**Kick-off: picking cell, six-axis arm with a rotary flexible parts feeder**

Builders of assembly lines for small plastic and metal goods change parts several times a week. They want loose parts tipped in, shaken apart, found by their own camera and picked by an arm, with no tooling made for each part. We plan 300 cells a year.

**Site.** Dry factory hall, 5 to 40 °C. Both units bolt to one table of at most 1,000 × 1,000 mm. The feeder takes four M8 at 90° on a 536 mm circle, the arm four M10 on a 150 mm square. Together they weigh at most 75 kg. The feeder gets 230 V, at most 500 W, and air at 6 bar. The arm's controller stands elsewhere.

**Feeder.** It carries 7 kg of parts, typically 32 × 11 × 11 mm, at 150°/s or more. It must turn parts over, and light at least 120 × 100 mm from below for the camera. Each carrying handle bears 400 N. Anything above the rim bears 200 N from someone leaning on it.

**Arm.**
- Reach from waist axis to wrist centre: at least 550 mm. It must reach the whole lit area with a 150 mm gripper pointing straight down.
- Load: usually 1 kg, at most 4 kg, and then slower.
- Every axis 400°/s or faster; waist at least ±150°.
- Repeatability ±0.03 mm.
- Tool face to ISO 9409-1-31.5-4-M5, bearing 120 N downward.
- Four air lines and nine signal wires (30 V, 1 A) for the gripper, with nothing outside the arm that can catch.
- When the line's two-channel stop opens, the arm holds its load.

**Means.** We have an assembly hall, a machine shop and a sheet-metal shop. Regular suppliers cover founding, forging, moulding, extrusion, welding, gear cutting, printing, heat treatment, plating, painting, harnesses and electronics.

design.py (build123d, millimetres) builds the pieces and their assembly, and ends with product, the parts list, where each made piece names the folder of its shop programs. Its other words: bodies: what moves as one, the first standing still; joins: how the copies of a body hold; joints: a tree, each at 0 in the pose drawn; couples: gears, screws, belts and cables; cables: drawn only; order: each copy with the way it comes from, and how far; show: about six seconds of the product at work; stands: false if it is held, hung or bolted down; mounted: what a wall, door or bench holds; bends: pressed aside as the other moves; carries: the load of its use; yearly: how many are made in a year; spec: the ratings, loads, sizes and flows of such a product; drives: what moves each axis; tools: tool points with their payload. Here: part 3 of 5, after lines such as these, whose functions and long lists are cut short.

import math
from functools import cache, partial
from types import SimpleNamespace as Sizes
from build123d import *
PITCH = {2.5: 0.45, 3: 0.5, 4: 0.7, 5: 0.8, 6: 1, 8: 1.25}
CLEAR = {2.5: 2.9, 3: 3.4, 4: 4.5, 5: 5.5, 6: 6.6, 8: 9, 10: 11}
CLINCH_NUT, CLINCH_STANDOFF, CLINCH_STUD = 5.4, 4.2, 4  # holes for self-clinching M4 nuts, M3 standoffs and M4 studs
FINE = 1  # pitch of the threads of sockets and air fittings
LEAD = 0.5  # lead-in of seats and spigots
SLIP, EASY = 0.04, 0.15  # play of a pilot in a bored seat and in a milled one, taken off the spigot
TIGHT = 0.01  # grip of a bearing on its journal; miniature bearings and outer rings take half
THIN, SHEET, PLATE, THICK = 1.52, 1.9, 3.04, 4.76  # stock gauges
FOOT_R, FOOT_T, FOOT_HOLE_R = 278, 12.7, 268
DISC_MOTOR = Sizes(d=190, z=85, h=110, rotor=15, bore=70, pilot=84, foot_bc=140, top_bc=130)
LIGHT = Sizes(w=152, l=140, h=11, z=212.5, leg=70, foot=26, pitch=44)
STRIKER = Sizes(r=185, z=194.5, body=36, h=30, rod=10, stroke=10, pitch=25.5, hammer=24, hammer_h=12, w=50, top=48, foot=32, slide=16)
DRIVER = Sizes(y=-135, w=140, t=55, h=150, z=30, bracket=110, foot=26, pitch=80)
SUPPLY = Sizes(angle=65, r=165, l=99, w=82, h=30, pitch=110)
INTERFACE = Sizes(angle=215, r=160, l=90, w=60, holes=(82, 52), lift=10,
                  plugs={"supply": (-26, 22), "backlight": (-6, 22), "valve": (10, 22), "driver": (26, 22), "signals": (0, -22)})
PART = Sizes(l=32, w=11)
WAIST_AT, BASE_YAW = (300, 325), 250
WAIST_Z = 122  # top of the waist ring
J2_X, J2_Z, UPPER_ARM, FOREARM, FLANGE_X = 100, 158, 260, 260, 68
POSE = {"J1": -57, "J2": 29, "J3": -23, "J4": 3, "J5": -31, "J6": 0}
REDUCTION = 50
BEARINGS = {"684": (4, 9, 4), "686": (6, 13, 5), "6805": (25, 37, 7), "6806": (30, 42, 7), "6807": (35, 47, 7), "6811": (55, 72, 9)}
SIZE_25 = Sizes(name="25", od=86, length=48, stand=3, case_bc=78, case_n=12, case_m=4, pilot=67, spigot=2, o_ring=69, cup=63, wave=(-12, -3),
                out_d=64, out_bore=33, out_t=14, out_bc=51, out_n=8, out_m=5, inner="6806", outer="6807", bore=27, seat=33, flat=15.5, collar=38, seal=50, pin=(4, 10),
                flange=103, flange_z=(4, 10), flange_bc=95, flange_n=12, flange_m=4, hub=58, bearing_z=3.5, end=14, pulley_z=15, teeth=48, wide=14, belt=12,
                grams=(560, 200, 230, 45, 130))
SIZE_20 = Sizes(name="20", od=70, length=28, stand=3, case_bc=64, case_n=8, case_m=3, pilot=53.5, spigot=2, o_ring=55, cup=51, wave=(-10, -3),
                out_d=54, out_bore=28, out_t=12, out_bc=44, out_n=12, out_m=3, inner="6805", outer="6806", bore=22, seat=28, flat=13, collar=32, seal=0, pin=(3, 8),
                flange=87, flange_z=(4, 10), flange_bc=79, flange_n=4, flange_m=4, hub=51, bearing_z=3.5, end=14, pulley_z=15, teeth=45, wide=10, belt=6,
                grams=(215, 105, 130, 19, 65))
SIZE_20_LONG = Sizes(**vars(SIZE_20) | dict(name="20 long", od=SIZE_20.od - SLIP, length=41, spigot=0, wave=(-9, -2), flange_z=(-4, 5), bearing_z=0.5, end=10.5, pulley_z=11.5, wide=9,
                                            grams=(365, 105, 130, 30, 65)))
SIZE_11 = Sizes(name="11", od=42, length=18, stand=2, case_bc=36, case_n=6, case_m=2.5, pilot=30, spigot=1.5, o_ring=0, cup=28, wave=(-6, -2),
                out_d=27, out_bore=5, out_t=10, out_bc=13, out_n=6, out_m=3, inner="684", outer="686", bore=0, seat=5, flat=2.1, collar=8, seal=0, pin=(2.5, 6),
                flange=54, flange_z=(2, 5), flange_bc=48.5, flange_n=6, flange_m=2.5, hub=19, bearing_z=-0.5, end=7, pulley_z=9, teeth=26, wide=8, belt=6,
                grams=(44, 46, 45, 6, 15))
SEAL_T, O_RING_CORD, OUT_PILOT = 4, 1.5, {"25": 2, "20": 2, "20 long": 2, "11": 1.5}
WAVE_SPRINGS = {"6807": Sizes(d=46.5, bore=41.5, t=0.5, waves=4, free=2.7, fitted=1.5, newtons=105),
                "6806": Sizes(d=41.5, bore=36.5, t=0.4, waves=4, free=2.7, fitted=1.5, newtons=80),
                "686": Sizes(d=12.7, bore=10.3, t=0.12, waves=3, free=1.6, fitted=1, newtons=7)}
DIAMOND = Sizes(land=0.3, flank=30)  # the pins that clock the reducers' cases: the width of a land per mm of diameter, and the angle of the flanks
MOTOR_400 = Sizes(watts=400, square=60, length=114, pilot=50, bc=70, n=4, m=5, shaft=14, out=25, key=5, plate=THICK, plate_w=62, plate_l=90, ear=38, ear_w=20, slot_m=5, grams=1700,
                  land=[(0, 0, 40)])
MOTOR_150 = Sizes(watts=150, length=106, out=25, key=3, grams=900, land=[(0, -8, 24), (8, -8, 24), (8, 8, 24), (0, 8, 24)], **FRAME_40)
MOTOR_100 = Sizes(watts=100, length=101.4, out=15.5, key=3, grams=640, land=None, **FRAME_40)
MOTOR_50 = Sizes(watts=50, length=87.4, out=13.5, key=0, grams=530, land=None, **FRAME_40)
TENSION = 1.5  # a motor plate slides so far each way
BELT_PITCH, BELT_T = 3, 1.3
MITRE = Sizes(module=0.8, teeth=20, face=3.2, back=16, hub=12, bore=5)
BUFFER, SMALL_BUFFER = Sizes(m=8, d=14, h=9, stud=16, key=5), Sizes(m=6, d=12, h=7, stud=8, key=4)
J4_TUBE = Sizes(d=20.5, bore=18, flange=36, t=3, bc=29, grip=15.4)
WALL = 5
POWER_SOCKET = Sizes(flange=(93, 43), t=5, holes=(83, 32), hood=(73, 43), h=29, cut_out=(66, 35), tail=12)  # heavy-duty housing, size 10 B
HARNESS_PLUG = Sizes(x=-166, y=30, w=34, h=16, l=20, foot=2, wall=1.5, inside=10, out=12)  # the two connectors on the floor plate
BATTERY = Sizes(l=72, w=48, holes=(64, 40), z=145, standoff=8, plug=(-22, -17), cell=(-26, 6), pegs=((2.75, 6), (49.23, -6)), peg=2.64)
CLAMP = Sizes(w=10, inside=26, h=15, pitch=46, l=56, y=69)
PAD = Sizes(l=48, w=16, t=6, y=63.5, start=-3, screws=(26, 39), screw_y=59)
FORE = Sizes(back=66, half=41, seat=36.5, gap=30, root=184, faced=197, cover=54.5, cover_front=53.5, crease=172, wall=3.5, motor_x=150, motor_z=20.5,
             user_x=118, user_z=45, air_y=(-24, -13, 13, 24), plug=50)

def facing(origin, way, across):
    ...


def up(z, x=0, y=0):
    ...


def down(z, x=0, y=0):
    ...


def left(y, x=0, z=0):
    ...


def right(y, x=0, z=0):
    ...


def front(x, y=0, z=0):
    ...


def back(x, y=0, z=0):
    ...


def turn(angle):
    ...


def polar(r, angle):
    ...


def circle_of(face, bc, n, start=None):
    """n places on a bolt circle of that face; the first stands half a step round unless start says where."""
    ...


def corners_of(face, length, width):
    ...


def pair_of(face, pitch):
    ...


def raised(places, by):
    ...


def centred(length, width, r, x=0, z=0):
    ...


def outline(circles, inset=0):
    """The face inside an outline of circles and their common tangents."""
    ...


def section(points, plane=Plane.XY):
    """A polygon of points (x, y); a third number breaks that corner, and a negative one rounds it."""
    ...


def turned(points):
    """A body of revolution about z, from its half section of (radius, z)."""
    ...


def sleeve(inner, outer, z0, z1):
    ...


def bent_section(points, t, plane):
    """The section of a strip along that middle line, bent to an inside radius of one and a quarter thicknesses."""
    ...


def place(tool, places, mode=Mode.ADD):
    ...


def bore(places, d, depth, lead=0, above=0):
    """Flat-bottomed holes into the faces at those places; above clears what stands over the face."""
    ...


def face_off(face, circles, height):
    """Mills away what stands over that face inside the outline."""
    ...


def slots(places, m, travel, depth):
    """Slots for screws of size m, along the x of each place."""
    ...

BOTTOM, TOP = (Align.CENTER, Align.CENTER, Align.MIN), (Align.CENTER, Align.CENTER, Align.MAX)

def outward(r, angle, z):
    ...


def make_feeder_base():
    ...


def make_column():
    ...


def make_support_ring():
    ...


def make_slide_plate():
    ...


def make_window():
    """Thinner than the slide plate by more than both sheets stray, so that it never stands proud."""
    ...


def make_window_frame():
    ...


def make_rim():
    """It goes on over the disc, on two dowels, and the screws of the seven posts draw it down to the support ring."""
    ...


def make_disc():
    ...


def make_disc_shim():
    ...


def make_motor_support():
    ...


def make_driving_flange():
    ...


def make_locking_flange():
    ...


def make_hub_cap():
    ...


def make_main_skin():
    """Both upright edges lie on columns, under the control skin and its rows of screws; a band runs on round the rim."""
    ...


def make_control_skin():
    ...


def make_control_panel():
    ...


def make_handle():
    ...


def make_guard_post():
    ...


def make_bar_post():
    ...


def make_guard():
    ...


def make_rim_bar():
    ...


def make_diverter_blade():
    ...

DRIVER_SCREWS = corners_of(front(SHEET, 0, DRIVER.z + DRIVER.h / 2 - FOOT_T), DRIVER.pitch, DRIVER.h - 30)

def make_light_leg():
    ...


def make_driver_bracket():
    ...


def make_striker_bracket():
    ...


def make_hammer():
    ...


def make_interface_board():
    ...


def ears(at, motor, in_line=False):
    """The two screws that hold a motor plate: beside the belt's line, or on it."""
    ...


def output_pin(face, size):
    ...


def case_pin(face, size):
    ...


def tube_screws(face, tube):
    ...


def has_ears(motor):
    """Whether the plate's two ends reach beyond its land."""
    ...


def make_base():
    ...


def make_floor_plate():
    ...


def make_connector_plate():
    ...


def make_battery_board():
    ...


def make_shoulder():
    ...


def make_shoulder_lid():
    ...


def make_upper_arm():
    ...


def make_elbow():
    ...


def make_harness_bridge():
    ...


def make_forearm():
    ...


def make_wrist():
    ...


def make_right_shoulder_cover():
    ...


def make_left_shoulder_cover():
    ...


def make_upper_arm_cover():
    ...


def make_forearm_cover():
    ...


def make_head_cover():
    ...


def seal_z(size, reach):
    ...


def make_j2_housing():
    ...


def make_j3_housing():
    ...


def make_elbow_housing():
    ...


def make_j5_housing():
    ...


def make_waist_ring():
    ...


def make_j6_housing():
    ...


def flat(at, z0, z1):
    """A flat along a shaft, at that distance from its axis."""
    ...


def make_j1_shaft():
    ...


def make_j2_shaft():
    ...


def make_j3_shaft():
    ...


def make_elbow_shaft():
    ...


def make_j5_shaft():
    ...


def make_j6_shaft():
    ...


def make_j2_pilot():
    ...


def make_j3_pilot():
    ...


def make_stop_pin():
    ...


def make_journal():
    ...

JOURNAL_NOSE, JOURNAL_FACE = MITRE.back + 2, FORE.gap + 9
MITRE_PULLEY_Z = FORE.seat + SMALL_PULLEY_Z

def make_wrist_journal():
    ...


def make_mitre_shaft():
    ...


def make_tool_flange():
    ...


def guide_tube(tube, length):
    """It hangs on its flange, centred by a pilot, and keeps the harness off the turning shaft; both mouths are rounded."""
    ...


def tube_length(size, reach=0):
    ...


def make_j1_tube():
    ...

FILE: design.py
def make_j4_tube():
    return guide_tube(J4_TUBE, tube_length(SIZE_20))


def motor_plate(motor, in_line=False):
    with BuildPart() as plate:
        with BuildSketch():
            RectangleRounded(motor.plate_w, motor.plate_w, 3)
            if motor.land:
                add(outline(motor.land))
            if has_ears(motor):
                RectangleRounded(*((motor.plate_l, motor.ear_w - 2) if in_line else (motor.ear_w, motor.plate_l)), 5)
            Circle(motor.pilot / 2 + 0.15, mode=Mode.SUBTRACT)
        extrude(amount=motor.plate)
        bore(circle_of(up(motor.plate), motor.bc, motor.n, 45), CLEAR[motor.m], motor.plate)
        slots(ears(up(motor.plate), motor, in_line), motor.slot_m, TENSION, motor.plate)
    return plate.part


def make_large_motor_plate():
    return motor_plate(MOTOR_400)


def make_j3_motor_plate():
    return motor_plate(MOTOR_150)


def make_small_motor_plate():
    return motor_plate(MOTOR_50)


def make_wrist_motor_plate():
    return motor_plate(MOTOR_50, in_line=True)


def make_harness_clamp():
    t, inner, top = THIN, (CLAMP.inside + THIN) / 2, CLAMP.h + THIN / 2
    path = [(-CLAMP.l / 2, t / 2), (-inner, t / 2), (-inner, top), (inner, top), (inner, t / 2), (CLAMP.l / 2, t / 2)]
    with BuildPart() as clamp:
        extrude(bent_section(path, t, Plane.YZ), CLAMP.w / 2, both=True)
        bore(pair_of(up(t), CLAMP.pitch), CLEAR[4], t)
    return clamp.part


# ================================================================ standard parts
CAP_HEAD = {2.5: (4.5, 2.5, 2), 3: (5.5, 3, 2.5), 4: (7, 4, 3), 5: (8.5, 5, 4), 6: (10, 6, 5)}  # across, high, key
BUTTON_HEAD = {2.5: (4.7, 1.4, 1.5), 3: (5.7, 1.65, 2), 4: (7.6, 2.2, 2.5), 5: (9.5, 2.75, 3)}


def hex_socket(z, key, depth):
    with BuildSketch(Plane.XY.offset(z)) as socket:
        RegularPolygon(key / 2, 6, major_radius=False)
    extrude(socket.sketch, -depth, mode=Mode.SUBTRACT)


def shank(m, length):
    return [(0, -length), (m / 2, -length, 0.12 * m), (m / 2, 0)]


def cap_screw(m, length):
    d, h, key = CAP_HEAD[m]
    with BuildPart() as screw:
        add(turned([*shank(m, length), (d / 2, 0), (d / 2, h, 0.08 * m), (0, h)]))
        hex_socket(h, key, 0.55 * h)
    return screw.part


def button_screw(m, length):
    d, h, key = BUTTON_HEAD[m]
    with BuildPart() as screw:
        add(turned([*shank(m, length), (d / 2, 0), (d / 2, 0.15 * h), (0.4 * d, 0.6 * h), (0.22 * d, h), (0, h)]))
        hex_socket(h, key, 0.6 * h)
    return screw.part


def countersunk_screw(m, length):
    with BuildPart() as screw:
        add(turned([*shank(m, length)[:2], (m / 2, -0.62 * m), (1.12 * m, 0), (0, 0)]))
        hex_socket(0, BUTTON_HEAD[m][2], 0.44 * m)
    return screw.part


def set_screw(m, length):
    with BuildPart() as screw:
        add(turned([*shank(m, length), (0, 0)]))
        hex_socket(0, m / 2, 0.39 * length)
    return screw.part


def ball_race(name, z, play=0):
    """Where the two rings meet, from z upward; the balls are drawn as one ridge on the inner ring."""
    d, across, wide = BEARINGS[name]
    r, ball = d / 2 + 0.16 * (across - d) + play, 0.1 * (across - d)
    return [(r, z), (r, z + wide / 2 - ball), (r + ball, z + wide / 2), (r, z + wide / 2 + ball), (r, z + wide)]


def bearing_ring(name, outer):
    d, across, wide = BEARINGS[name]
    r = (across if outer else d) / 2
    return turned([*ball_race(name, 0, 0.05 * outer), (r, wide), (r, 0)])


def flanged_ring():
    _, across, wide = BEARINGS["686"]
    return turned([*ball_race("686", 1 - wide, 0.05), (across / 2 + 1, 1), (across / 2 + 1, 0), (across / 2, 0), (across / 2, 1 - wide)])


def lip_seal(size):
    inner, outer = size.collar / 2 - 0.15, size.seal / 2 + 0.1
    return turned([(outer, 0), (outer, SEAL_T), (inner + 0.8, SEAL_T), (inner, 1.2), (inner, 0.8), (inner + 1, 0.5), (inner + 1.8, SEAL_T - 1), (outer - 1.2, SEAL_T - 1), (outer - 1.2, 0)])


def o_ring(size):
    with BuildPart() as ring:
        Torus((size.o_ring + O_RING_CORD) / 2, O_RING_CORD / 2)
    return ring.part


def standoff(length):
    with BuildPart() as pillar:
        with BuildSketch():
            RegularPolygon(2.5, 6, major_radius=False)
        extrude(amount=length)
        add(turned([*shank(3, 5), (0, 0)]))
        bore([up(length)], 3, length - 0.5)
    return pillar.part


def stop_buffer(size):
    with BuildPart() as buffer:
        add(turned([*shank(size.m, size.stud), (size.d / 2, 0), (size.d / 2, size.h, 0.8), (0, size.h)]))
        hex_socket(size.h, size.key, 4)
    return buffer.part


def stop_pad():
    with BuildPart() as pad:
        with Locations((PAD.start + PAD.l / 2, 0)):
            Box(PAD.l, PAD.w, PAD.t, align=BOTTOM)
        bore([up(PAD.t, x, PAD.y - PAD.screw_y) for x in PAD.screws], CLEAR[3], PAD.t)
    return pad.part


def wave_spring(spring):
    """As it sits between the bearing, at z = 0, and the housing's lip; its crests press 0.1 into both."""
    count, swing = 8 * spring.waves, (spring.fitted - spring.t) / 2 + 0.1

    def rim(d, face):
        z = (spring.fitted + face * spring.t) / 2
        return Edge.make_spline([Vector(*polar(d / 2, 360 * k / count), z + swing * math.sin(math.pi * k / 4)) for k in range(count)], periodic=True)

    rims = [rim(spring.bore, -1), rim(spring.d, -1), rim(spring.d, 1), rim(spring.bore, 1)]
    with BuildPart() as washer:
        add(Solid(Shell([Face.make_surface_from_curves(a, b) for a, b in zip(rims, rims[1:] + rims[:1])])))
    return washer.part


def dowel(d, length):
    return turned([(0, 0), (d / 2, 0, 0.1 * d), (d / 2, length, 0.1 * d), (0, length)])


def diamond_pin(d, length):
    """A round shank, and a head that is relieved to two lands: it locates along y and gives way along x."""
    r, half, land, slope = (d - SLIP) / 2, length / 2, DIAMOND.land * d / 2, math.tan(math.radians(DIAMOND.flank))
    waist = land + math.sqrt(r ** 2 - land ** 2) * slope
    with BuildPart() as pin:
        add(turned([(0, 0), (d / 2, 0, 0.1 * d), (d / 2, half), (r, half), (r, length, 0.1 * d), (0, length)]))
        with BuildSketch(Plane.XY.offset(half)):
            Circle(d)
            Polygon((waist, 0), (0, waist / slope), (-waist, 0), (0, -waist / slope), mode=Mode.SUBTRACT)
        extrude(amount=half, mode=Mode.SUBTRACT)
    return pin.part


def harness_grip():
    """A split rubber bush that is pressed into the mouth of the J4 tube and squeezes the wrapped harness."""
    r, inner = J4_TUBE.bore / 2 + 0.2, J4_TUBE.grip / 2
    return turned([(inner, -9), (r, -9, LEAD), (r, 0), (r + 2, 0), (r + 2, 1), (inner, 1, 0.8)])


# ---------------------------------------------------------------- strain-wave unit
def roller_race(size, play):
    """The vee in which the crossed rollers run, from the output face inward."""
    r, z0, z1 = size.out_d / 2 + play, size.stand - size.length, size.out_t - size.length
    middle, half = (z0 + z1) / 2, (z1 - z0) / 2 - 1.5
    return [(r, middle - half - play), (r + min(half, 3), middle), (r, middle + half + play)]


def crossed_roller_outer(size):
    z0, z1, r = size.stand - size.length, size.out_t - size.length, size.out_d / 2 + 0.04
    return turned([(size.od / 2, z0, LEAD), (size.od / 2, z1), (r, z1), *roller_race(size, 0.04)[::-1], (r, z0)])


def crossed_roller_inner(size):
    _, across, wide = BEARINGS[size.inner]
    seat = across - TIGHT / 2
    z0, z1, r, hole = -size.length, size.out_t - size.length, size.out_d / 2 - SLIP / 2, size.out_bore / 2
    with BuildPart() as ring:
        add(turned([(hole, z0), (r, z0, 0.3), *roller_race(size, -SLIP / 2), (r, z1), (seat / 2, z1), (seat / 2, z1 - wide), (seat / 2 - 1, z1 - wide), (seat / 2 - 1, z1 - wide - 0.5), (hole, z1 - wide - 0.5)]))
        bore(circle_of(down(z0), size.out_bc, size.out_n), size.out_m, output_thread(size))
        bore([output_pin(down(z0), size)], size.pin[0], output_pin_depth(size))
    return ring.part


def output_pin_depth(size):
    return size.pin[1] / 2 if size.bore else 4


def output_thread(size):
    return size.out_t - 2 if size.bore else 5


def flexspline(size):
    z0, r, hub = size.out_t - size.length, size.cup / 2, BEARINGS[size.inner][1] / 2 + 1
    return turned([(hub, z0), (r - 0.6, z0), (r - 0.6, size.wave[0] - 1), (r, size.wave[0] - 1), (r, size.wave[1]), (r - 1.1, size.wave[1]), (r - 1.1, z0 + 0.5), (hub + 2, z0 + 0.5), (hub + 2, z0 + 1.5), (hub, z0 + 1.5)])


def case_thread(size):
    return min(2.5 * size.case_m, size.length - size.out_t - 1)


def circular_spline(size):
    z0, r = size.out_t - size.length, size.cup / 2 + 0.05
    with BuildPart() as ring:
        add(turned([(r + 1, z0), (size.od / 2, z0), (size.od / 2, 0, 0.3), (size.pilot / 2, 0), (size.pilot / 2, -size.spigot - 0.3), (r, -size.spigot - 0.3), (r, size.wave[0]), (r + 1, size.wave[0])]))
        if size.o_ring:
            add(sleeve(size.o_ring - 0.5, size.o_ring + 2 * O_RING_CORD + 0.6, -0.8 * O_RING_CORD, 0), mode=Mode.SUBTRACT)
        bore(circle_of(up(0), size.case_bc, size.case_n, 0), size.case_m, case_thread(size))
        bore([case_pin(up(0), size)], size.pin[0], size.pin[1] / 2)
    return ring.part

def d_bore(d, at, z0, z1):
    with BuildSketch(Plane.XY.offset(z0)) as hole:
        Circle(d / 2)
        split(bisect_by=Plane.YZ.offset(at), keep=Keep.BOTTOM)
    extrude(hole.sketch, z1 - z0, mode=Mode.SUBTRACT)


def wave_generator(size):
    with BuildPart() as cam:
        add(sleeve(0, size.cup - 2.3, *size.wave))
        d_bore(size.seat, size.flat + 0.02, *size.wave)
    return cam.part


# ---------------------------------------------------------------- servo motor; z = 0 is its face, and the shaft points to +z
def motor_lengths(motor):
    """Where the stator ends, and where the brake ends and the encoder begins."""
    return -0.54 * motor.length, -0.78 * motor.length


def motor_block(motor, z0, z1):
    with BuildSketch(Plane.XY.offset(z0)) as square:
        RectangleRounded(motor.square, motor.square, 0.08 * motor.square)
    extrude(square.sketch, z1 - z0)


def motor_stator(motor):
    end, _ = motor_lengths(motor)
    with BuildPart() as stator:
        motor_block(motor, end, 0)
        Cylinder(motor.pilot / 2, 2.5, align=BOTTOM)
        bore([down(end)], 0.5 * motor.square + 1, -end - 8)
        bore([down(end)], motor.shaft + 0.06, 3 - end)
        bore(circle_of(up(0), motor.bc, motor.n, 45), motor.m, 2.4 * motor.m)
    return stator.part


def motor_brake(motor):
    start, end = motor_lengths(motor)
    with BuildPart() as brake:
        motor_block(motor, end, start)
        bore([down(end)], motor.shaft + 0.06, start - end)
        bore([down(end)], 0.75 * motor.square, 5)
    return brake.part


def motor_encoder(motor):
    """The encoder's cap, with the keyed plugs for power and for the encoder on the side of -x."""
    _, start = motor_lengths(motor)
    r, high = 0.36 * motor.square, motor.length + start
    with BuildPart() as cap:
        add(turned([(r - 2, start), (r, start), (r, -motor.length, 1.5), (0, -motor.length), (0, 4 - motor.length), (r - 2, 4 - motor.length)]))
        with Locations(*motor_plugs(motor)):
            Box(9, 9, 0.6 * high, align=(Align.MIN, Align.CENTER, Align.CENTER))
        bore([up(start)], 2 * r - 4, high - 4)
    return cap.part


def motor_plugs(motor):
    _, start = motor_lengths(motor)
    return [Pos(0.5 - motor.square / 2 + (4 if motor.n > 2 else 0), y * 6, start - 0.3 * (motor.length + start)) for y in (-1, 1)]


def motor_rotor(motor):
    stator, brake = motor_lengths(motor)
    r, magnets = motor.shaft / 2, motor.square / 4
    with BuildPart() as rotor:
        add(turned([(0, brake - 6), (magnets, brake - 6), (magnets, brake - 5), (r, brake - 5), (r, brake + 1), (0.35 * motor.square, brake + 1), (0.35 * motor.square, brake + 4.8), (r, brake + 4.8),
                    (r, stator + 0.2), (magnets, stator + 0.2), (magnets, -8.2), (r, -8.2), (r, motor.out, 0.4), (0, motor.out)]))
        flat(r - 0.5, 4, motor.out)
        if motor.key:
            with Locations((0, r + 0.4 * motor.key, motor.out - 1)):
                Box(motor.key, motor.key, 2.4 * motor.key, align=(Align.CENTER, Align.MAX, Align.MAX))
    return rotor.part


# ---------------------------------------------------------------- pulleys, belts and mitre gears
def pulley_r(teeth):
    return teeth * BELT_PITCH / (2 * math.pi) - 0.38


def grub(teeth, hole):
    """Size and length of a pulley's set screw."""
    return (4, 5) if pulley_r(teeth) - hole / 2 > 6 and teeth > 26 else (3, 4)


def pulley(teeth, hole, wide, flat_r, key, flanged):
    """It is driven by a key, or else by a flat in its bore; the set screw only keeps it from sliding off."""
    r, cheek = pulley_r(teeth), 0.8 * flanged
    with BuildPart() as wheel:
        with BuildSketch(Plane.XY.offset(cheek)):
            Circle(r)
            with PolarLocations(r - 0.25, teeth):
                Circle(0.9, mode=Mode.SUBTRACT)
        extrude(amount=wide - 2 * cheek)
        if flanged:
            with Locations((0, 0, 0), (0, 0, wide - cheek)):
                Cylinder(r + 1.8, cheek, align=BOTTOM)
        if key:
            bore([up(wide)], hole, wide)
            Box(key, hole / 2 + 0.46 * key, wide, align=(Align.CENTER, Align.MIN, Align.MIN), mode=Mode.SUBTRACT)
        else:
            d_bore(hole, flat_r + 0.02, 0, wide)
        bore([front(r, 0, wide / 2)], grub(teeth, hole)[0], r)
    return wheel.part


def belt(driven, driving, span, wide):
    """Round a pulley at the origin and one at x = span."""  # its teeth are not drawn
    wheels = [(0, 0, pulley_r(driven)), (span, 0, pulley_r(driving))]
    with BuildPart() as band:
        extrude(outline(wheels, -BELT_T), wide / 2, both=True)
        extrude(outline(wheels), wide / 2, both=True, mode=Mode.SUBTRACT)
    return band.part


def mitre_gear():
    """The apex of the pitch cone is the origin, and the hub points to +z."""
    g = MITRE
    r, s = g.module * g.teeth / 2, math.sqrt(0.5)
    cone, back_r = r / s, r / s
    base, toe = back_r * math.cos(math.radians(20)), 1 - g.face / (r / s)

    def involute(radius):
        angle = math.acos(min(base / radius, 1))
        return math.tan(angle) - angle

    def flank(height):
        """Half a tooth's width at that height over the pitch cone, on the back cone."""
        return (back_r + height) * ((math.pi * g.module / 2 - 0.06) / 2 / back_r + involute(back_r) - involute(back_r + height))

    heights = [g.module * k for k in (-1.5, -0.6, -0.2, 0.2, 0.6, 1)]
    tooth = [(h, -flank(h)) for h in heights] + [(h, flank(h)) for h in heights[::-1]]
    root = 1.25 * g.module * s
    with BuildPart() as gear:
        add(turned([(g.bore / 2, toe * (r + root)), (toe * (r - root), toe * (r + root)), (r - root, r + root), (g.hub / 2, r + root + 1.2), (g.hub / 2, g.back, 0.3), (g.bore / 2, g.back)]))
        ends = [section([(h * k, w * k) for h, w in tooth], Plane((r * k, 0, r * k), (s, 0, -s), (s, 0, s))) for k in (toe, 1)]
        place(Solid.make_loft([face.outer_wire() for face in ends], ruled=True), [turn(k * 360 / g.teeth) for k in range(g.teeth)])
        bore([front(g.hub / 2, 0, g.back - 3)], 3, g.hub / 2)
    return gear.part


# ---------------------------------------------------------------- sockets, fittings and the feeder's units
def panel_socket(thread, d, high, tail, mouth):
    """Screwed into a panel from outside; z = 0 is the panel's face. A key in its mouth clocks the plug."""
    with BuildPart() as socket:
        add(turned([(0, -tail), (thread / 2, -tail, LEAD), (thread / 2, 0), (d / 2, 0), (d / 2, 3), (d / 2 - 1, 3), (d / 2 - 1, high, LEAD), (0, high)]))
        bore([up(high)], mouth, high - 3)
        with Locations((mouth / 2, 0, 3)):
            Box(1.5, 1.5, high - 4, align=BOTTOM)
    return socket.part


def power_socket():
    """A rectangular housing with its insert; the plug's hood is keyed by the insert and held by a lever over the two studs."""
    s = POWER_SOCKET
    with BuildPart() as socket:
        extrude(outline(centred(*s.flange, 4)), s.t)
        extrude(outline(centred(*s.hood, 3.5)), s.h)
        extrude(outline(centred(*s.cut_out, 2), 0.5), -s.tail)
        face_off(up(s.t + 6), centred(s.hood[0] - 8, s.hood[1] - 8, 2), s.h)
        with Locations((s.hood[0] / 2 - 6, 0, s.t + 6)):
            Box(4, 6, 12, align=BOTTOM)
        with Locations(*(end(way * s.hood[0] / 2, 0, s.h - 8) for end, way in ((front, 1), (back, -1)))):
            Cylinder(3, 4, align=BOTTOM)
        bore(corners_of(up(s.t), *s.holes), CLEAR[4], s.t)
    return socket.part


def plug_nose(key_y, play=0):
    """The part of a harness plug that enters its socket, with a keyway at key_y."""
    p = HARNESS_PLUG
    with BuildPart() as nose:
        with Locations((p.l / 2 - p.inside / 2, 0, p.h / 2)):
            Box(p.inside, p.w - 2 * p.wall - play, p.h - 2 * p.wall - play)
            with Locations((0, key_y, p.h / 2 - p.wall)):
                Box(p.inside, 3 + play, 4 + play, mode=Mode.SUBTRACT)
    return nose.part


def harness_socket(key_y):
    p = HARNESS_PLUG
    with BuildPart() as socket:
        Box(p.l, p.w, p.h, align=BOTTOM)
        extrude(outline(centred(CLAMP.w, CLAMP.l, 3)), p.foot)
        add(plug_nose(key_y), mode=Mode.SUBTRACT)
        with Locations((p.l / 2 - 2, 0, p.h)):
            Box(2, 6, 1, align=BOTTOM)
        bore(pair_of(up(p.foot), CLAMP.pitch), CLEAR[4], p.foot)
    return socket.part


def harness_plug(key_y):
    """A thumb latch on its top hooks behind the socket's catch."""
    p = HARNESS_PLUG
    latch = [(6, 0), (6, 2.7), (-6, 2.7), (-6, 1.2), (-3.2, 0.2), (-3.2, 1.2), (4, 1.2), (4, 0)]
    with BuildPart() as plug:
        add(plug_nose(key_y, 0.2))
        with Locations(((p.l + p.out) / 2, 0)):
            Box(p.out, p.w, p.h, align=BOTTOM)
        extrude(section([(p.l / 2 + x, p.h + z) for x, z in latch], Plane.XZ), 3, both=True)
    return plug.part


def air_union(thread, d, high, tail, tube):
    with BuildPart() as union:
        add(turned([(tube / 2, -tail), (thread / 2, -tail, 0.4), (thread / 2, 0), (d / 2, 0), (d / 2, high - 3), (d / 2 - 1.5, high - 3), (d / 2 - 1.5, high - 1), (d / 2 - 0.5, high - 1), (d / 2 - 0.5, high), (tube / 2, high)]))
    return union.part


def lamp():
    return turned([(0, -12), (5, -12, LEAD), (5, 0), (7, 0), (7, 3), (6, 3), (6, 9, -4.5), (0, 9)])


def blanking_plug():
    """A grip of 0.5 on the diameter, between a flange and a bead that springs out behind the wall."""
    r, wall = FORE.plug / 2 + 0.25, WALL + 0.4
    return turned([(0, 1.8), (r + 1.2, 1.8), (r + 1.2, 0.6), (r, 0.6), (r, -wall), (r + 0.5, -wall), (r - 0.7, -wall - 2), (r - 2.5, -wall - 2), (r - 2.5, -1), (0, -1)])


DISC_MOTOR_GLANDS = [outward(DISC_MOTOR.d / 2 + 10, a, 15) for a in (215, 230)]


def disc_motor_stator():
    m = DISC_MOTOR
    top = m.h - m.rotor - 1
    with BuildPart() as stator:
        add(turned([(m.bore / 2 + 6, -3), (m.pilot / 2 - SLIP / 2, -3, LEAD), (m.pilot / 2 - SLIP / 2, 0), (m.d / 2, 0, 1), (m.d / 2, top, 1), (60.05, top), (60.05, top - 12), (62.05, top - 12), (62.05, 20), (m.bore / 2 + 6, 20)]))
        bore(circle_of(down(0), m.foot_bc, 6), 6, 14)
        place(turned([(0, -2), (7, -2), (7, 10, 1), (0, 10)]), raised(DISC_MOTOR_GLANDS, -10))
    return stator.part


def disc_motor_rotor():
    m = DISC_MOTOR
    top = m.h - m.rotor - 1
    with BuildPart() as rotor:
        add(turned([(m.bore / 2, 20.05), (62, 20.05), (62, top - 12.05), (60, top - 12.05), (60, top + 1), (m.d / 2, top + 1), (m.d / 2, m.h, 1), (m.pilot / 2 - SLIP / 2, m.h),
                    (m.pilot / 2 - SLIP / 2, m.h + 3, LEAD), (m.bore / 2, m.h + 3)]))
        bore(circle_of(up(m.h), m.top_bc, 6), 6, 13)
    return rotor.part


CYLINDER_PORTS = [back(-STRIKER.body / 2, 0, z) for z in (8, STRIKER.h - 8)]
VALVE_PORTS = [back(-9, y, 9) for y in (-10, 0, 10)]


def cylinder_body():
    s = STRIKER
    with BuildPart() as body:
        extrude(outline(centred(s.body, s.body, 4)), s.h)
        bore([up(s.h - 6)], 20, s.stroke + 8)
        bore([up(s.h)], s.rod + 0.06, 6)
        bore(circle_of(down(0), s.pitch * math.sqrt(2), 2, 45), 5, 12)
        bore(CYLINDER_PORTS, 4, 6)
    return body.part


def cylinder_rod():
    s = STRIKER
    low = s.h - 14 - s.stroke
    with BuildPart() as rod:
        add(turned([(0, low), (9.97, low), (9.97, low + 8), (s.rod / 2, low + 8), (s.rod / 2, s.h + 5), (0, s.h + 5)]))
        bore([up(s.h + 5)], 5, 10)
    return rod.part


def valve():
    with BuildPart() as block:
        Box(18, 56, 18, align=BOTTOM)
        with Locations((0, 41, 0)):
            Box(15, 26, 22, align=BOTTOM)
        bore(pair_of(up(18), 40), CLEAR[3], 18)
        bore(VALVE_PORTS, 4, 6)
    return block.part


def backlight():
    with BuildPart() as panel:
        Box(LIGHT.w, LIGHT.l, LIGHT.h, align=BOTTOM)
        face_off(up(LIGHT.h - 0.5), centred(LIGHT.w - 8, LIGHT.l - 8, 2), 0.5)
        bore(LIGHT_THREADS, 4, 8)
    return panel.part


LIGHT_THREADS = [hole for side in (left, right) for hole in pair_of(side(LIGHT.l / 2, 0, LIGHT.h / 2) * turn(90), LIGHT.pitch)]
DRIVER_THREADS = raised(DRIVER_SCREWS, -SHEET)
DRIVER_PLUGS = {name: left(DRIVER.w / 2 + 10, -DRIVER.t / 2, DRIVER.z - FOOT_T + 25 + 26 * k) for k, name in enumerate(("stop", "Ethernet", "encoder", "motor", "mains"))}


def servo_driver():
    z = DRIVER.z - FOOT_T
    with BuildPart() as box:
        with Locations((0, 0, z)):
            Box(DRIVER.t, DRIVER.w, DRIVER.h, align=(Align.MAX, Align.CENTER, Align.MIN))
        with Locations(*DRIVER_PLUGS.values()):
            Box(14, 18, 12, align=TOP)
        with Locations(*((-DRIVER.t, y, z + DRIVER.h / 2) for y in range(-56, 57, 16))):
            Box(16, 9, DRIVER.h, mode=Mode.SUBTRACT)
        bore(DRIVER_THREADS, 4, 8)
    return box.part


def power_supply():
    with BuildPart() as box:
        Box(SUPPLY.w, SUPPLY.l, SUPPLY.h, align=BOTTOM)
        Box(20, SUPPLY.pitch + 10, 2, align=BOTTOM)
        with Locations((0, SUPPLY.l / 2, SUPPLY.h)):
            Box(56, 24, 28, mode=Mode.SUBTRACT)
        bore(pair_of(up(2), SUPPLY.pitch), CLEAR[4], 2)
    return box.part


def mains_inlet():
    with BuildPart() as inlet:
        extrude(outline(centred(66, 31, 4)), 3)
        extrude(outline(centred(47, 27.5, 2)), -38)
        face_off(up(-12, 10), centred(20, 22, 3), 15)
        with Locations((-14, 0, 3)):
            Box(11, 19, 4, align=BOTTOM)
        bore(pair_of(up(3) * turn(90), 58), CLEAR[3], 3)
    return inlet.part


REGULATOR_PORTS = [down(-PLATE - 42, x, y) for x, y in ((0, 10), (0, -10), (11, 0))]  # inlet, gauge, outlet


def regulator():
    with BuildPart() as body:
        with Locations((0, 0, -PLATE)):
            Box(40, 40, 42, align=TOP)
        add(turned([(0, -PLATE), (14, -PLATE), (14, 15), (12, 15), (12, 38, 2), (0, 38)]))
        for port, d in zip(REGULATOR_PORTS, (6, 4, 4)):
            bore([port], d, 10)
    return body.part


def regulator_nut():
    return turned([(14, 0), (22, 0), (22, 8), (18, 19), (14.5, 19), (14.5, 12), (14, 12)])


def gauge():
    return turned([(0, -6), (2, -6), (2, -14), (5, -14, LEAD), (5, 0), (21, 0, 1), (21, 17, 1.5), (18.5, 17), (18.5, 15.5), (0, 15.5)])


def cable_lug():
    with BuildPart() as lug:
        extrude(outline([(0, 0, 4.5), (14, 0, 2.5)]), 1)
        bore([up(1)], CLEAR[4] - 0.2, 1)
    return lug.part


def toothed_washer():
    with BuildPart() as washer:
        add(sleeve(4.3, 8, 0, 0.5))
        with PolarLocations(4, 8):
            Box(1.8, 1, 0.5, align=BOTTOM, mode=Mode.SUBTRACT)
    return washer.part


def clinch_nut():
    return turned([(2, -0.9), (CLINCH_NUT / 2, -0.9), (CLINCH_NUT / 2, 0), (3.95, 0), (3.95, 2), (2, 2)])


def hex_nut():
    with BuildPart() as nut:
        with BuildSketch():
            RegularPolygon(3.5, 6, major_radius=False)
            Circle(2, mode=Mode.SUBTRACT)
        extrude(amount=3.2)
    return nut.part


def lock_nut(thread):
    with BuildPart() as nut:
        add(sleeve(thread, thread + 4, 0, 3.5))
        with PolarLocations(thread / 2 + 2, 2, 90):
            Box(1.6, 2, 3.5, align=BOTTOM, mode=Mode.SUBTRACT)
    return nut.part


def loose_part():
    with BuildPart() as block:
        Box(PART.l, PART.w, PART.w)
        chamfer(block.edges(), 0.6)
    return block.part


# ================================================================ the links as they stand
ON_BASE = Pos(*WAIST_AT) * turn(BASE_YAW)
ON_SHOULDER = ON_BASE * up(WAIST_Z) * turn(POSE["J1"])
ON_UPPER_ARM = ON_SHOULDER * Pos(J2_X, 0, J2_Z) * Rot(0, -POSE["J2"], 0)
ON_ELBOW = ON_UPPER_ARM * up(UPPER_ARM) * Rot(0, -POSE["J3"], 0)
ON_FOREARM = ON_ELBOW * Rot(POSE["J4"], 0, 0)
ON_WRIST = ON_FOREARM * Pos(FOREARM, 0) * Rot(0, -POSE["J5"], 0)
ON_FLANGE = ON_WRIST * Rot(POSE["J6"], 0, 0)
LINK = {"table": ON_BASE, "shoulder": ON_SHOULDER, "upper arm": ON_UPPER_ARM, "elbow": ON_ELBOW, "forearm": ON_FOREARM, "wrist": ON_WRIST, "flange": ON_FLANGE}

# ================================================================ the parts list
WHITE, COVER_WHITE, BRIGHT, ZINC, BLACK = "#dfe1e4 paint", "#dfe1e4 plastic", "aluminium", "zinc steel", "black plastic"
PIECES, SHAPES = {}, {}


def made(name, shape, material, finish):
    PIECES[name], SHAPES[name] = {"folder": name.lower().replace(" ", "_"), "material": material, "finish": finish}, shape


def bought(name, shape, sold_as, **more):
    PIECES[name], SHAPES[name] = {"bought": sold_as, **more}, shape


def xyz(at, digits=3):
    return [round(v, digits) for v in at.position]


def way(at):
    return [round(v, 6) for v in Plane(at).z_dir]


def threads(places, d, depth, male=False, pitch=None):
    return [{"male": male, "d": d, "pitch": pitch or PITCH[d], "from": xyz(at), "to": xyz(at * up(-depth))} for at in places]


for name, shape in [("Feeder base", make_feeder_base), ("Column", make_column), ("Support ring", make_support_ring), ("Motor support", make_motor_support), ("Driving flange", make_driving_flange),
                    ("Hub cap", make_hub_cap), ("Bar post", make_bar_post), ("Hammer", make_hammer), ("J2 housing", make_j2_housing), ("Elbow housing", make_elbow_housing),
                    ("J5 housing", make_j5_housing), ("J6 housing", make_j6_housing), ("Waist ring", make_waist_ring), ("Journal", make_journal), ("Wrist journal", make_wrist_journal), ("Rim", make_rim)]:
    made(name, shape, "aluminium 6061-T6", BRIGHT)
made("Locking flange", make_locking_flange, "aluminium 6061-T6", "polished aluminium")
for name, shape in [("Slide plate", make_slide_plate), ("Window frame", make_window_frame), ("Guard", make_guard)]:
    made(name, shape, "aluminium 5052-H32", BRIGHT)
made("Control panel", make_control_panel, "aluminium 5052-H32", "black paint")
for name, shape in [("Main skin", make_main_skin), ("Control skin", make_control_skin), ("Handle", make_handle), ("Guard post", make_guard_post), ("Rim bar", make_rim_bar), ("Diverter blade", make_diverter_blade)]:
    made(name, shape, "stainless steel 304", "polished stainless steel")
for name, shape in [("Harness clamp", make_harness_clamp), ("Disc shim", make_disc_shim)]:
    made(name, shape, "stainless steel 304", "stainless steel")
for name, shape in [("J1 tube", make_j1_tube), ("J4 tube", make_j4_tube), ("J3 housing", make_j3_housing), ("J2 pilot", make_j2_pilot), ("J3 pilot", make_j3_pilot)]:
    made(name, shape, "aluminium 6061-T6", BRIGHT)
for name, shape in [("Large motor plate", make_large_motor_plate), ("J3 motor plate", make_j3_motor_plate),
                    ("Small motor plate", make_small_motor_plate), ("Wrist motor plate", make_wrist_motor_plate)]:  # they carry the motors' heat into the links
    made(name, shape, "aluminium 5052-H32", BRIGHT)
for name, shape in [("Light leg", make_light_leg), ("Driver bracket", make_driver_bracket), ("Striker bracket", make_striker_bracket), ("Floor plate", make_floor_plate), ("Connector plate", make_connector_plate),
                    ("Harness bridge", make_harness_bridge)]:
    made(name, shape, "steel DC01", ZINC)
made("Shoulder lid", make_shoulder_lid, "steel DC01", WHITE)
made("Window", make_window, "acrylic", "white plastic")
made("Disc", make_disc, "acetal (POM)", "#eeeeec plastic")
PIECES["Disc"]["flexible"] = True
for name, shape in [("Base", make_base), ("Shoulder", make_shoulder), ("Upper arm", make_upper_arm), ("Elbow", make_elbow), ("Forearm", make_forearm), ("Wrist", make_wrist)]:
    made(name, shape, "aluminium A356", WHITE)
for name, shape in [("Left shoulder cover", make_left_shoulder_cover), ("Right shoulder cover", make_right_shoulder_cover), ("Upper arm cover", make_upper_arm_cover),
                    ("Forearm cover", make_forearm_cover), ("Head cover", make_head_cover)]:
    made(name, shape, "ABS", COVER_WHITE)
for name, shape in [("J1 shaft", make_j1_shaft), ("J2 shaft", make_j2_shaft), ("J3 shaft", make_j3_shaft), ("Elbow shaft", make_elbow_shaft),
                    ("J5 shaft", make_j5_shaft), ("J6 shaft", make_j6_shaft), ("Mitre shaft", make_mitre_shaft)]:
    made(name, shape, "alloy steel 42CrMo4", "steel")
made("Stop pin", make_stop_pin, "alloy steel 42CrMo4", "blackened steel")
made("Tool flange", make_tool_flange, "stainless steel 303", "stainless steel")
made("Interface board", make_interface_board, "FR4", "green")
made("Battery board", make_battery_board, "FR4", "green")

for size in (SIZE_25, SIZE_20_LONG, SIZE_20, SIZE_11):
    unit = f"strain wave reducer, size {size.name}, 50:1, with crossed-roller output bearing"
    steel = {"material": "steel", "finish": "steel"}
    bought(f"Circular spline {size.name}", partial(circular_spline, size), unit, grams=size.grams[0], **steel, threads=threads(circle_of(up(0), size.case_bc, size.case_n, 0), size.case_m, case_thread(size)))
    bought(f"Crossed roller outer ring {size.name}", partial(crossed_roller_outer, size), unit, grams=size.grams[1], **steel)
    bought(f"Crossed roller inner ring {size.name}", partial(crossed_roller_inner, size), unit, grams=size.grams[2], **steel,
           threads=threads(circle_of(down(-size.length), size.out_bc, size.out_n), size.out_m, output_thread(size)))
    bought(f"Flexspline {size.name}", partial(flexspline, size), unit, grams=size.grams[3], **steel)
    bought(f"Wave generator {size.name}", partial(wave_generator, size), unit, grams=size.grams[4], **steel)
    if size.seal:
        bought(f"Lip seal {size.collar}", partial(lip_seal, size), f"radial shaft seal {size.collar}x{size.seal}x{SEAL_T} NBR", material="rubber NBR", finish="black rubber", grams=3)
    if size.o_ring:
        bought(f"O ring {size.o_ring}", partial(o_ring, size), f"ORING {size.o_ring}x{O_RING_CORD}")
for name, (d, across, wide) in BEARINGS.items():
    listed = name not in ("6806", "6807", "6811")
    for ring, outer, grams in (("inner", False, 0.35), ("outer", True, 0.65)):
        more = {} if listed else {"material": "steel", "finish": "steel", "grams": round(grams * {"6806": 25, "6807": 29, "6811": 83}[name])}
        bought(f"Bearing {name} {ring} ring", partial(bearing_ring, name, outer), f"BEARING {name}" if listed else f"sealed ball bearing {name}-2RS {d}x{across}x{wide}", **more)
for name, spring in WAVE_SPRINGS.items():
    bought(f"Wave spring {name}", partial(wave_spring, spring), f"wave spring washer {spring.d} x {spring.bore} x {spring.t}, free height {spring.free}, {spring.newtons} N at {spring.fitted}",
           material="spring steel", finish="blackened steel", flexible=True, grams=round(7.85e-3 * math.pi / 4 * (spring.d ** 2 - spring.bore ** 2) * spring.t, 2))
bought("Flanged bearing inner ring", partial(bearing_ring, "686", False), "flanged ball bearing F686-2RS 6x13x5", material="steel", finish="steel", grams=1)
bought("Flanged bearing outer ring", flanged_ring, "flanged ball bearing F686-2RS 6x13x5", material="steel", finish="steel", grams=2)
for motor in (MOTOR_400, MOTOR_150, MOTOR_100, MOTOR_50):
    unit = f"AC servo motor 200 V {motor.watts} W, {motor.square} mm flange, with 24 V brake and absolute encoder, shaft cut to {motor.out}"
    name = f"Motor {motor.watts} W"
    bought(f"{name} stator", partial(motor_stator, motor), unit, material="steel", finish="black paint", grams=round(0.56 * motor.grams), threads=threads(circle_of(up(0), motor.bc, motor.n, 45), motor.m, 2.4 * motor.m))
    bought(f"{name} rotor", partial(motor_rotor, motor), unit, material="steel", finish="steel", grams=round(0.17 * motor.grams))
    bought(f"{name} brake", partial(motor_brake, motor), unit, material="steel", finish="blackened steel", grams=round(0.25 * motor.grams))
    bought(f"{name} encoder", partial(motor_encoder, motor), unit, material="PBT-GF30", finish="#8c1c1c plastic", grams=round(0.02 * motor.grams))
bought("Mitre gear", mitre_gear, f"hardened mitre gear, module {MITRE.module}, {MITRE.teeth} teeth, bore {MITRE.bore}", material="steel", finish="blackened steel", grams=8,
       threads=threads([front(MITRE.hub / 2, 0, MITRE.back - 3)], 3, (MITRE.hub - MITRE.bore) / 2))
for name, size, grams in (("Stop buffer", BUFFER, 11), ("Small stop buffer", SMALL_BUFFER, 5)):
    bought(name, partial(stop_buffer, size), f"stop bolt M{size.m}, class 12.9, with a urethane-clad head {size.d} x {size.h}", material="steel", finish="#c9cbcd plastic", grams=grams,
           threads=threads([up(0)], size.m, size.stud, True))
bought("Stop pad", stop_pad, f"urethane buffer pad {PAD.l} x {PAD.w} x {PAD.t}, 90 Shore A, with two holes", material="TPU", finish="#c9cbcd plastic", grams=5)
bought("Harness grip", harness_grip, f"split rubber cable bush for a hole of {J4_TUBE.bore}", material="rubber NBR", finish="black rubber", grams=1)
bought("Spacer ring", partial(sleeve, BEARINGS["686"][0] + 0.1, 8, 0, MITRE_PULLEY_Z - JOURNAL_FACE - 1), "steel spacer ring 6 x 8 x 2", material="steel", finish="steel", grams=0.3)
bought("Power socket", power_socket, "heavy-duty bulkhead socket, size 10 B, 42 poles and leading earth, 250 V 10 A, for motor power and brakes", material="aluminium", finish="grey paint", grams=170)
for kind, key_y, rating, finish in (("Power", 8, "30 poles, 250 V 8.5 A", BLACK), ("Signal", -8, "42 poles, 50 V 2 A", "white plastic")):
    for half, shape in (("socket", harness_socket), ("plug", harness_plug)):
        bought(f"{kind} harness {half}", partial(shape, key_y), f"keyed, latching wire-to-wire connector, {rating}, with screw feet", material="PBT-GF30", finish=finish, grams=12)
bought("Spacer", partial(standoff, INTERFACE.lift), f"hexagon spacer M3 x {INTERFACE.lift}, male and female", material="brass", finish="brass", grams=1,
       threads=threads([up(0)], 3, 5, True) + threads([up(INTERFACE.lift)], 3, INTERFACE.lift - 0.5))
bought("Clinch standoff", partial(sleeve, 3, CLINCH_STANDOFF, 0, BATTERY.standoff), f"STANDOFF M3x{BATTERY.standoff}")
bought("Earth stud", partial(sleeve, 0, CLINCH_STUD, 0, 12), "STUD M4x12")
bought("Nut M4", hex_nut, "ISO4032 M4")
for m in (8, 10, 12, 20):
    bought(f"Lock nut M{m}", partial(lock_nut, m), f"slotted lock nut M{m}x{FINE} for panel fittings", material="brass", finish="nickel", grams=round(0.19 * (m + 2), 1), threads=threads([up(3.5)], m, 3.5, False, FINE))
for name, sizes, sold_as, finish, grams in [
    ("Signal socket", (20, 24, 16, 14, 17), "keyed panel socket M20, 32 poles, for encoders and lamp", "zinc steel", 40),
    ("User socket", (10, 12, 12, 8, 7), "keyed panel socket M10, 9 poles, 30 V 1 A, with a plug-in rear", "zinc steel", 9),
    ("Ethernet socket", (20, 25, 9, 20, 15), "RJ45 panel coupler M20", BLACK, 20),
    ("Stop and signal socket", (20, 25, 9, 20, 15), "keyed panel socket M20, 12 poles, 24 V 2 A, for signals and the two stop channels", BLACK, 20),
]:
    bought(name, partial(panel_socket, *sizes), sold_as, material="PA6-GF30" if finish == BLACK else "zinc", finish=finish, grams=grams, threads=threads([up(0)], sizes[0], sizes[3], True, FINE))
bought("Air union", partial(air_union, 8, 10, 13, 7, 4), "push-in bulkhead union for 4 mm tube, M8", material="brass", finish="nickel", grams=6, threads=threads([up(0)], 8, 7, True, FINE))
bought("Air inlet", partial(air_union, 12, 16, 12, 14, 6), "push-in bulkhead union for 6 mm tube, M12", material="brass", finish=BLACK, grams=16, threads=threads([up(0)], 12, 14, True, FINE))
bought("Lamp", lamp, "LED indicator lamp 24 V 0.3 W, M10, with blade terminals", material="PC", finish="#e2401c plastic", grams=3, threads=threads([up(0)], 10, 12, True, FINE))
bought("Blanking plug", blanking_plug, f"rubber blanking plug {FORE.plug}", material="rubber NBR", finish="#dfe1e4 rubber", grams=6)
DISC_UNIT, CYLINDER_UNIT = "direct-drive servo motor 200 V 15 Nm, hollow, with crossed-roller bearing and encoder", "compact air cylinder, double acting, bore 20, stroke 10"
bought("Disc motor stator", disc_motor_stator, DISC_UNIT, material="steel", finish="black paint", grams=7500, threads=threads(circle_of(down(0), DISC_MOTOR.foot_bc, 6), 6, 14))
bought("Disc motor rotor", disc_motor_rotor, DISC_UNIT, material="steel", finish="steel", grams=4000, threads=threads(circle_of(up(DISC_MOTOR.h), DISC_MOTOR.top_bc, 6), 6, 13))
bought("Striker cylinder", cylinder_body, CYLINDER_UNIT, material="aluminium", finish=BRIGHT, grams=70, threads=threads(circle_of(down(0), STRIKER.pitch * math.sqrt(2), 2, 45), 5, 12))
bought("Striker piston", cylinder_rod, CYLINDER_UNIT, material="steel", finish="steel", grams=25, threads=threads([up(STRIKER.h + 5)], 5, 10))
bought("Valve", valve, "5/2 solenoid valve 24 V 1 W, spring return, with push-in ports and silencers", material="aluminium", finish=BRIGHT, grams=70)
bought("Backlight", backlight, "edge-lit LED backlight panel 24 V 10 W", material="aluminium", finish="white plastic", grams=420, threads=threads(LIGHT_THREADS, 4, 8))
bought("Servo driver", servo_driver, "servo driver 230 V 400 W with Ethernet and safe torque off", material="aluminium", finish="dark grey paint", grams=1100, threads=threads(DRIVER_THREADS, 4, 8))
bought("Power supply", power_supply, "enclosed power supply 230 V to 24 V 50 W", material="aluminium", finish=BRIGHT, grams=230)
bought("Mains inlet", mains_inlet, "IEC C14 inlet 250 V 6 A with switch, fuse and filter", material="PA6-GF30 V0", finish=BLACK, grams=70)
bought("Regulator", regulator, "air pressure regulator 0.5 to 7 bar, panel mount, with push-in ports", material="zinc", finish="#c8c8c8 plastic", grams=160, threads=threads([up(15)], 28, 15 + PLATE, True, FINE))
bought("Regulator nut", regulator_nut, "panel nut M28x1 with collar", material="acetal (POM)", finish=BLACK, grams=12, threads=threads([up(12)], 28, 12, False, FINE))
bought("Gauge", gauge, "pressure gauge 42 mm, 10 bar, back entry M10 with a push-in port for 4 mm tube", material="steel", finish="#8a8078 paint", grams=50, threads=threads([up(0)], 10, 14, True, FINE))
bought("Earth lug", cable_lug, "ring terminal M4 for 1.5 mm2", material="copper", finish="tin", grams=1)
bought("Toothed washer", toothed_washer, "toothed lock washer DIN 6797 A 4.3", material="steel", finish=ZINC, grams=0.12)
bought("Clinch nut", clinch_nut, "CLINCH M4")
bought("Loose part", loose_part, "workpiece 32 x 11 x 11", material="PP", finish="#0a84e0 plastic", grams=4, prop=True)

# ================================================================ putting it together
PLACES, BODIES, JOINS, JOINTS, COUPLES, DRIVES = {}, {"table": []}, [], [], [], []


def fit(name, body, *places):
    """Adds copies of a piece to a body, and gives their names."""
    taken = PLACES.setdefault(name, [])
    names = [f"{name}-{len(taken) + k + 1}" for k in range(len(places))]
    taken += places
    BODIES.setdefault(body, []).extend(names)
    return names


def last(name):
    return f"{name}-{len(PLACES[name])}"


def step(names, toward, travel):
    """One step of the order: these come in from where the z of toward points."""
    return {"put": names, "from": way(toward), "travel": travel}


def steered(names, frame, *moves):
    """A step whose way out is several straight moves, given in that frame."""
    return {"put": names, "path": [[round(v, 3) for v in (frame * Pos(*move)).position - frame.position] for move in moves]}


def put(name, body, places, travel, toward=None):
    return step(fit(name, body, *places), toward or places[0], travel)


def group(name, steps, toward, travel):
    return [{"group": name, "steps": steps}, step([f"@{name}"], toward, travel)]


def join(a, b, how):
    JOINS.append([a, b, how])


# Cap screws are class 12.9 and the others 10.9. Every screw, stop bolt and fitting of the arm, the disc drive and the striker is set with thread locker.
SCREW_KINDS = {"cap": ("Cap screw", "ISO4762", cap_screw), "button": ("Button screw", "ISO7380", button_screw), "sunk": ("Countersunk screw", "ISO10642", countersunk_screw), "set": ("Set screw", "ISO4026", set_screw)}

def screws(kind, m, length, body, places):
    title, standard, shape = SCREW_KINDS[kind]
    name = f"{title} M{m}x{length}"
    bought(name, partial(shape, m, length), f"{standard} M{m}x{length}", finish=ZINC)
    return put(name, body, places, length + 2)


def hinge(name, on, moves, at, **more):
    JOINTS.append({"name": name, "type": "hinge", "on": on, "moves": moves, "at": xyz(at), "axis": way(at), **more})


def flipped(at):
    return at * down(0)


def bearing(name, at, inner_body, outer_body):
    return fit(f"Bearing {name} inner ring", inner_body, at) + fit(f"Bearing {name} outer ring", outer_body, at)


def fit_pulley(teeth, hole, wide, body, at, flat_r, key=0, flanged=False):
    """Only a motor's pulley has flanges, so that the belt slides onto the driven one from the side."""
    name, (m, length) = f"Pulley {teeth} teeth bore {hole} width {wide}", grub(teeth, hole)
    r = pulley_r(teeth)
    sold_as = f"timing pulley 3GT, {teeth} teeth, {wide} wide, {'flanged' if flanged else 'plain'}, bore {hole} with {'keyway' if key else 'flat'}"
    bought(name, partial(pulley, teeth, hole, wide, flat_r, key, flanged), sold_as, material="aluminium", finish=BRIGHT,
           grams=round(2.7e-3 * math.pi * (r * r - hole * hole / 4) * wide), threads=threads([front(r, 0, wide / 2)], m, r - hole / 2))
    wheel = put(name, body, [at], wide + 2)
    return [wheel, screws("set", m, length, body, [at * front(flat_r + length, 0, wide / 2)])], wheel["put"][0]


def dowels(d, length, body, places, into, depth=None):
    """Dowels that are pressed into the faces at those places, half their length deep unless depth says how far."""
    name = f"Dowel {d}x{length}"
    bought(name, partial(dowel, d, length), f"ISO2338 {d}x{length}")
    pins = put(name, body, raised(places, -(depth or length / 2)), length)
    for pin in pins["put"]:
        join(pin, into, "press")
    return pins


def doweled(size, body, at, into, depth=None):
    return dowels(*size.pin, body, [at], into, depth)


def clocked(size, body, case, into):
    """The diamond pin of a reducer's case. It is pressed in with its lands along the bolt circle, so that the pilot alone centres the case."""
    d, length = size.pin
    name = f"Diamond pin {d}x{length}"
    bought(name, partial(diamond_pin, d, length), f"hardened diamond locating pin, shank {d} m6, head {d - SLIP:g}, {length} long", material="steel", finish="steel",
           grams=round(7.85e-3 * math.pi / 4 * d ** 2 * length, 1))
    pin = put(name, body, [case_pin(case, size) * up(-length / 2) * turn(180 / size.case_n)], length)
    join(last(name), into, "press")
    return pin


def guided(name, tube, body, at):
    """A guide tube with its screws; at lies on the inside of the link's floor and looks into the link."""
    return [put(name, body, [flipped(at)], 100, at), screws("button", 3, 8, body, tube_screws(at * up(tube.t), tube))]


def cartridge(joint, size, housing, shaft, carrier, link, case, output, reach=0, screw=("cap", 16), seat=None):
    """Builds a reducer up with its input shaft. case and output: the reducer's place, clocked as the carrier and as the driven link hold it."""
    spindle, n = f"{joint} input", size.name
    wide = BEARINGS[size.inner][2]
    house, axle = fit(housing, carrier, case)[0], fit(shaft, spindle, case)[0]
    outer = bearing(size.outer, case * up(size.bearing_z + reach), spindle, carrier)
    inner = bearing(size.inner, case * up(size.out_t - size.length - wide), spindle, link)
    unit = (fit(f"Circular spline {n}", carrier, case) + fit(f"Crossed roller outer ring {n}", carrier, case) + fit(f"Crossed roller inner ring {n}", link, output)
            + fit(f"Flexspline {n}", link, output) + fit(f"Wave generator {n}", spindle, case))
    for a, b in ((outer[0], axle), (inner[0], axle), (inner[1], unit[2]), (unit[4], axle)):
        join(a, b, "press")
    spring = put(f"Wave spring {size.outer}", carrier, [case * up(size.bearing_z + reach + BEARINGS[size.outer][2])], reach + size.length + 20, flipped(case))
    steps = [{"put": [house]}, spring, step(outer, flipped(case), reach + size.length + 20)]
    if size.seal:  # the smaller units keep their grease by the sealed bearing alone, as a lip's drag would use up their motors
        steps += [put(f"Lip seal {size.collar}", carrier, [case * up(seal_z(size, reach))], reach + size.length + 10, flipped(case))]
        join(last(f"Lip seal {size.collar}"), house, "press")
    if size.o_ring:  # the wrist's have sealant on the pilot
        steps += [put(f"O ring {size.o_ring}", carrier, [case * up(-0.3 * O_RING_CORD)], size.length + 10, flipped(case))]
    pins = [clocked(size, carrier, case, unit[0]), doweled(size, link, output_pin(output * down(-size.length), size), unit[2], output_pin_depth(size))]
    # The inner bearing is pressed by its outer ring into the bare reducer, whose output face lies on the anvil. A sleeve through the output's bore
    # then presses its inner ring onto the shaft, whose outer end stands on the anvil, so that neither force passes through the balls.
    steps += [step([axle], flipped(case), reach + size.length + 40), step(unit[4:], flipped(case), size.length),
              *group(f"{joint} reducer", [{"put": unit[:4]}, step(inner, case, size.length), *pins], flipped(case), size.length + 20),
              screws(screw[0], size.case_m, screw[1], carrier, circle_of(case * up(seat or size.flange_z[1]), size.case_bc, size.case_n, 0))]
    hinge(spindle, carrier, spindle, case * up(size.bearing_z + reach))
    COUPLES.append({"follows": spindle, "drive": joint, "ratio": -REDUCTION * round(Vector(way(case)).dot(Vector(JOINTS[AXES[joint]]["axis"]))), "between": [unit[4], unit[3]], "unit": True})
    return steps


def motor_unit(joint, motor, plate, teeth, wide, carrier, at, pulley_z):
    """A motor on its plate, with its pulley."""
    name, spindle = f"Motor {motor.watts} W", f"{joint} motor"
    parts = fit(f"{name} stator", carrier, at) + fit(f"{name} rotor", spindle, at) + fit(f"{name} brake", carrier, at) + fit(f"{name} encoder", carrier, at)
    fixing = ("cap", 5, 12) if motor.m == 5 else ("button", 3, 8)
    wheel_steps, wheel = fit_pulley(teeth, motor.shaft, wide, spindle, at * up(pulley_z), motor.shaft / 2 - 0.5, motor.key, flanged=True)
    hinge(spindle, carrier, spindle, at)
    steps = [{"put": parts}, put(plate, carrier, [at], motor.out + 5), screws(*fixing, carrier, circle_of(at * up(motor.plate), motor.bc, motor.n, 45)), *wheel_steps]
    return steps, parts[:2], wheel


def belt_drive(joint, carrier, driven, driving, wheels, teeth, wide, drive=None):
    """driven, driving: the middles of the two pulleys."""
    span = driving.position - driven.position
    length = round((2 * span.length + BELT_PITCH * sum(teeth) / 2 + (BELT_PITCH * (teeth[0] - teeth[1]) / (2 * math.pi)) ** 2 / span.length) / BELT_PITCH) * BELT_PITCH
    name = f"{joint} belt"
    bought(name, partial(belt, *teeth, span.length, wide), f"timing belt {length}-3GT-{wide}", material="rubber CR", finish="black rubber", grams=round(length * wide / 400))
    copy = fit(name, carrier, facing(driven.position, Plane(driven).z_dir, span))
    COUPLES.append({"follows": f"{joint} motor", "drive": drive or f"{joint} input", "between": wheels, "belt": copy[0]})
    return {"put": copy, "in_place": "wound"}  # hung on the motor's pulley on the bench; it slides onto the plain driven pulley as the motor goes in


def drive(joint, by, rated, peak, speed, **more):
    DRIVES.append({"joint": joint, "by": by, "rated": rated, "peak": peak, "speed": speed, "brake": True, **more})


def on(link, places):
    return [link * at for at in places]
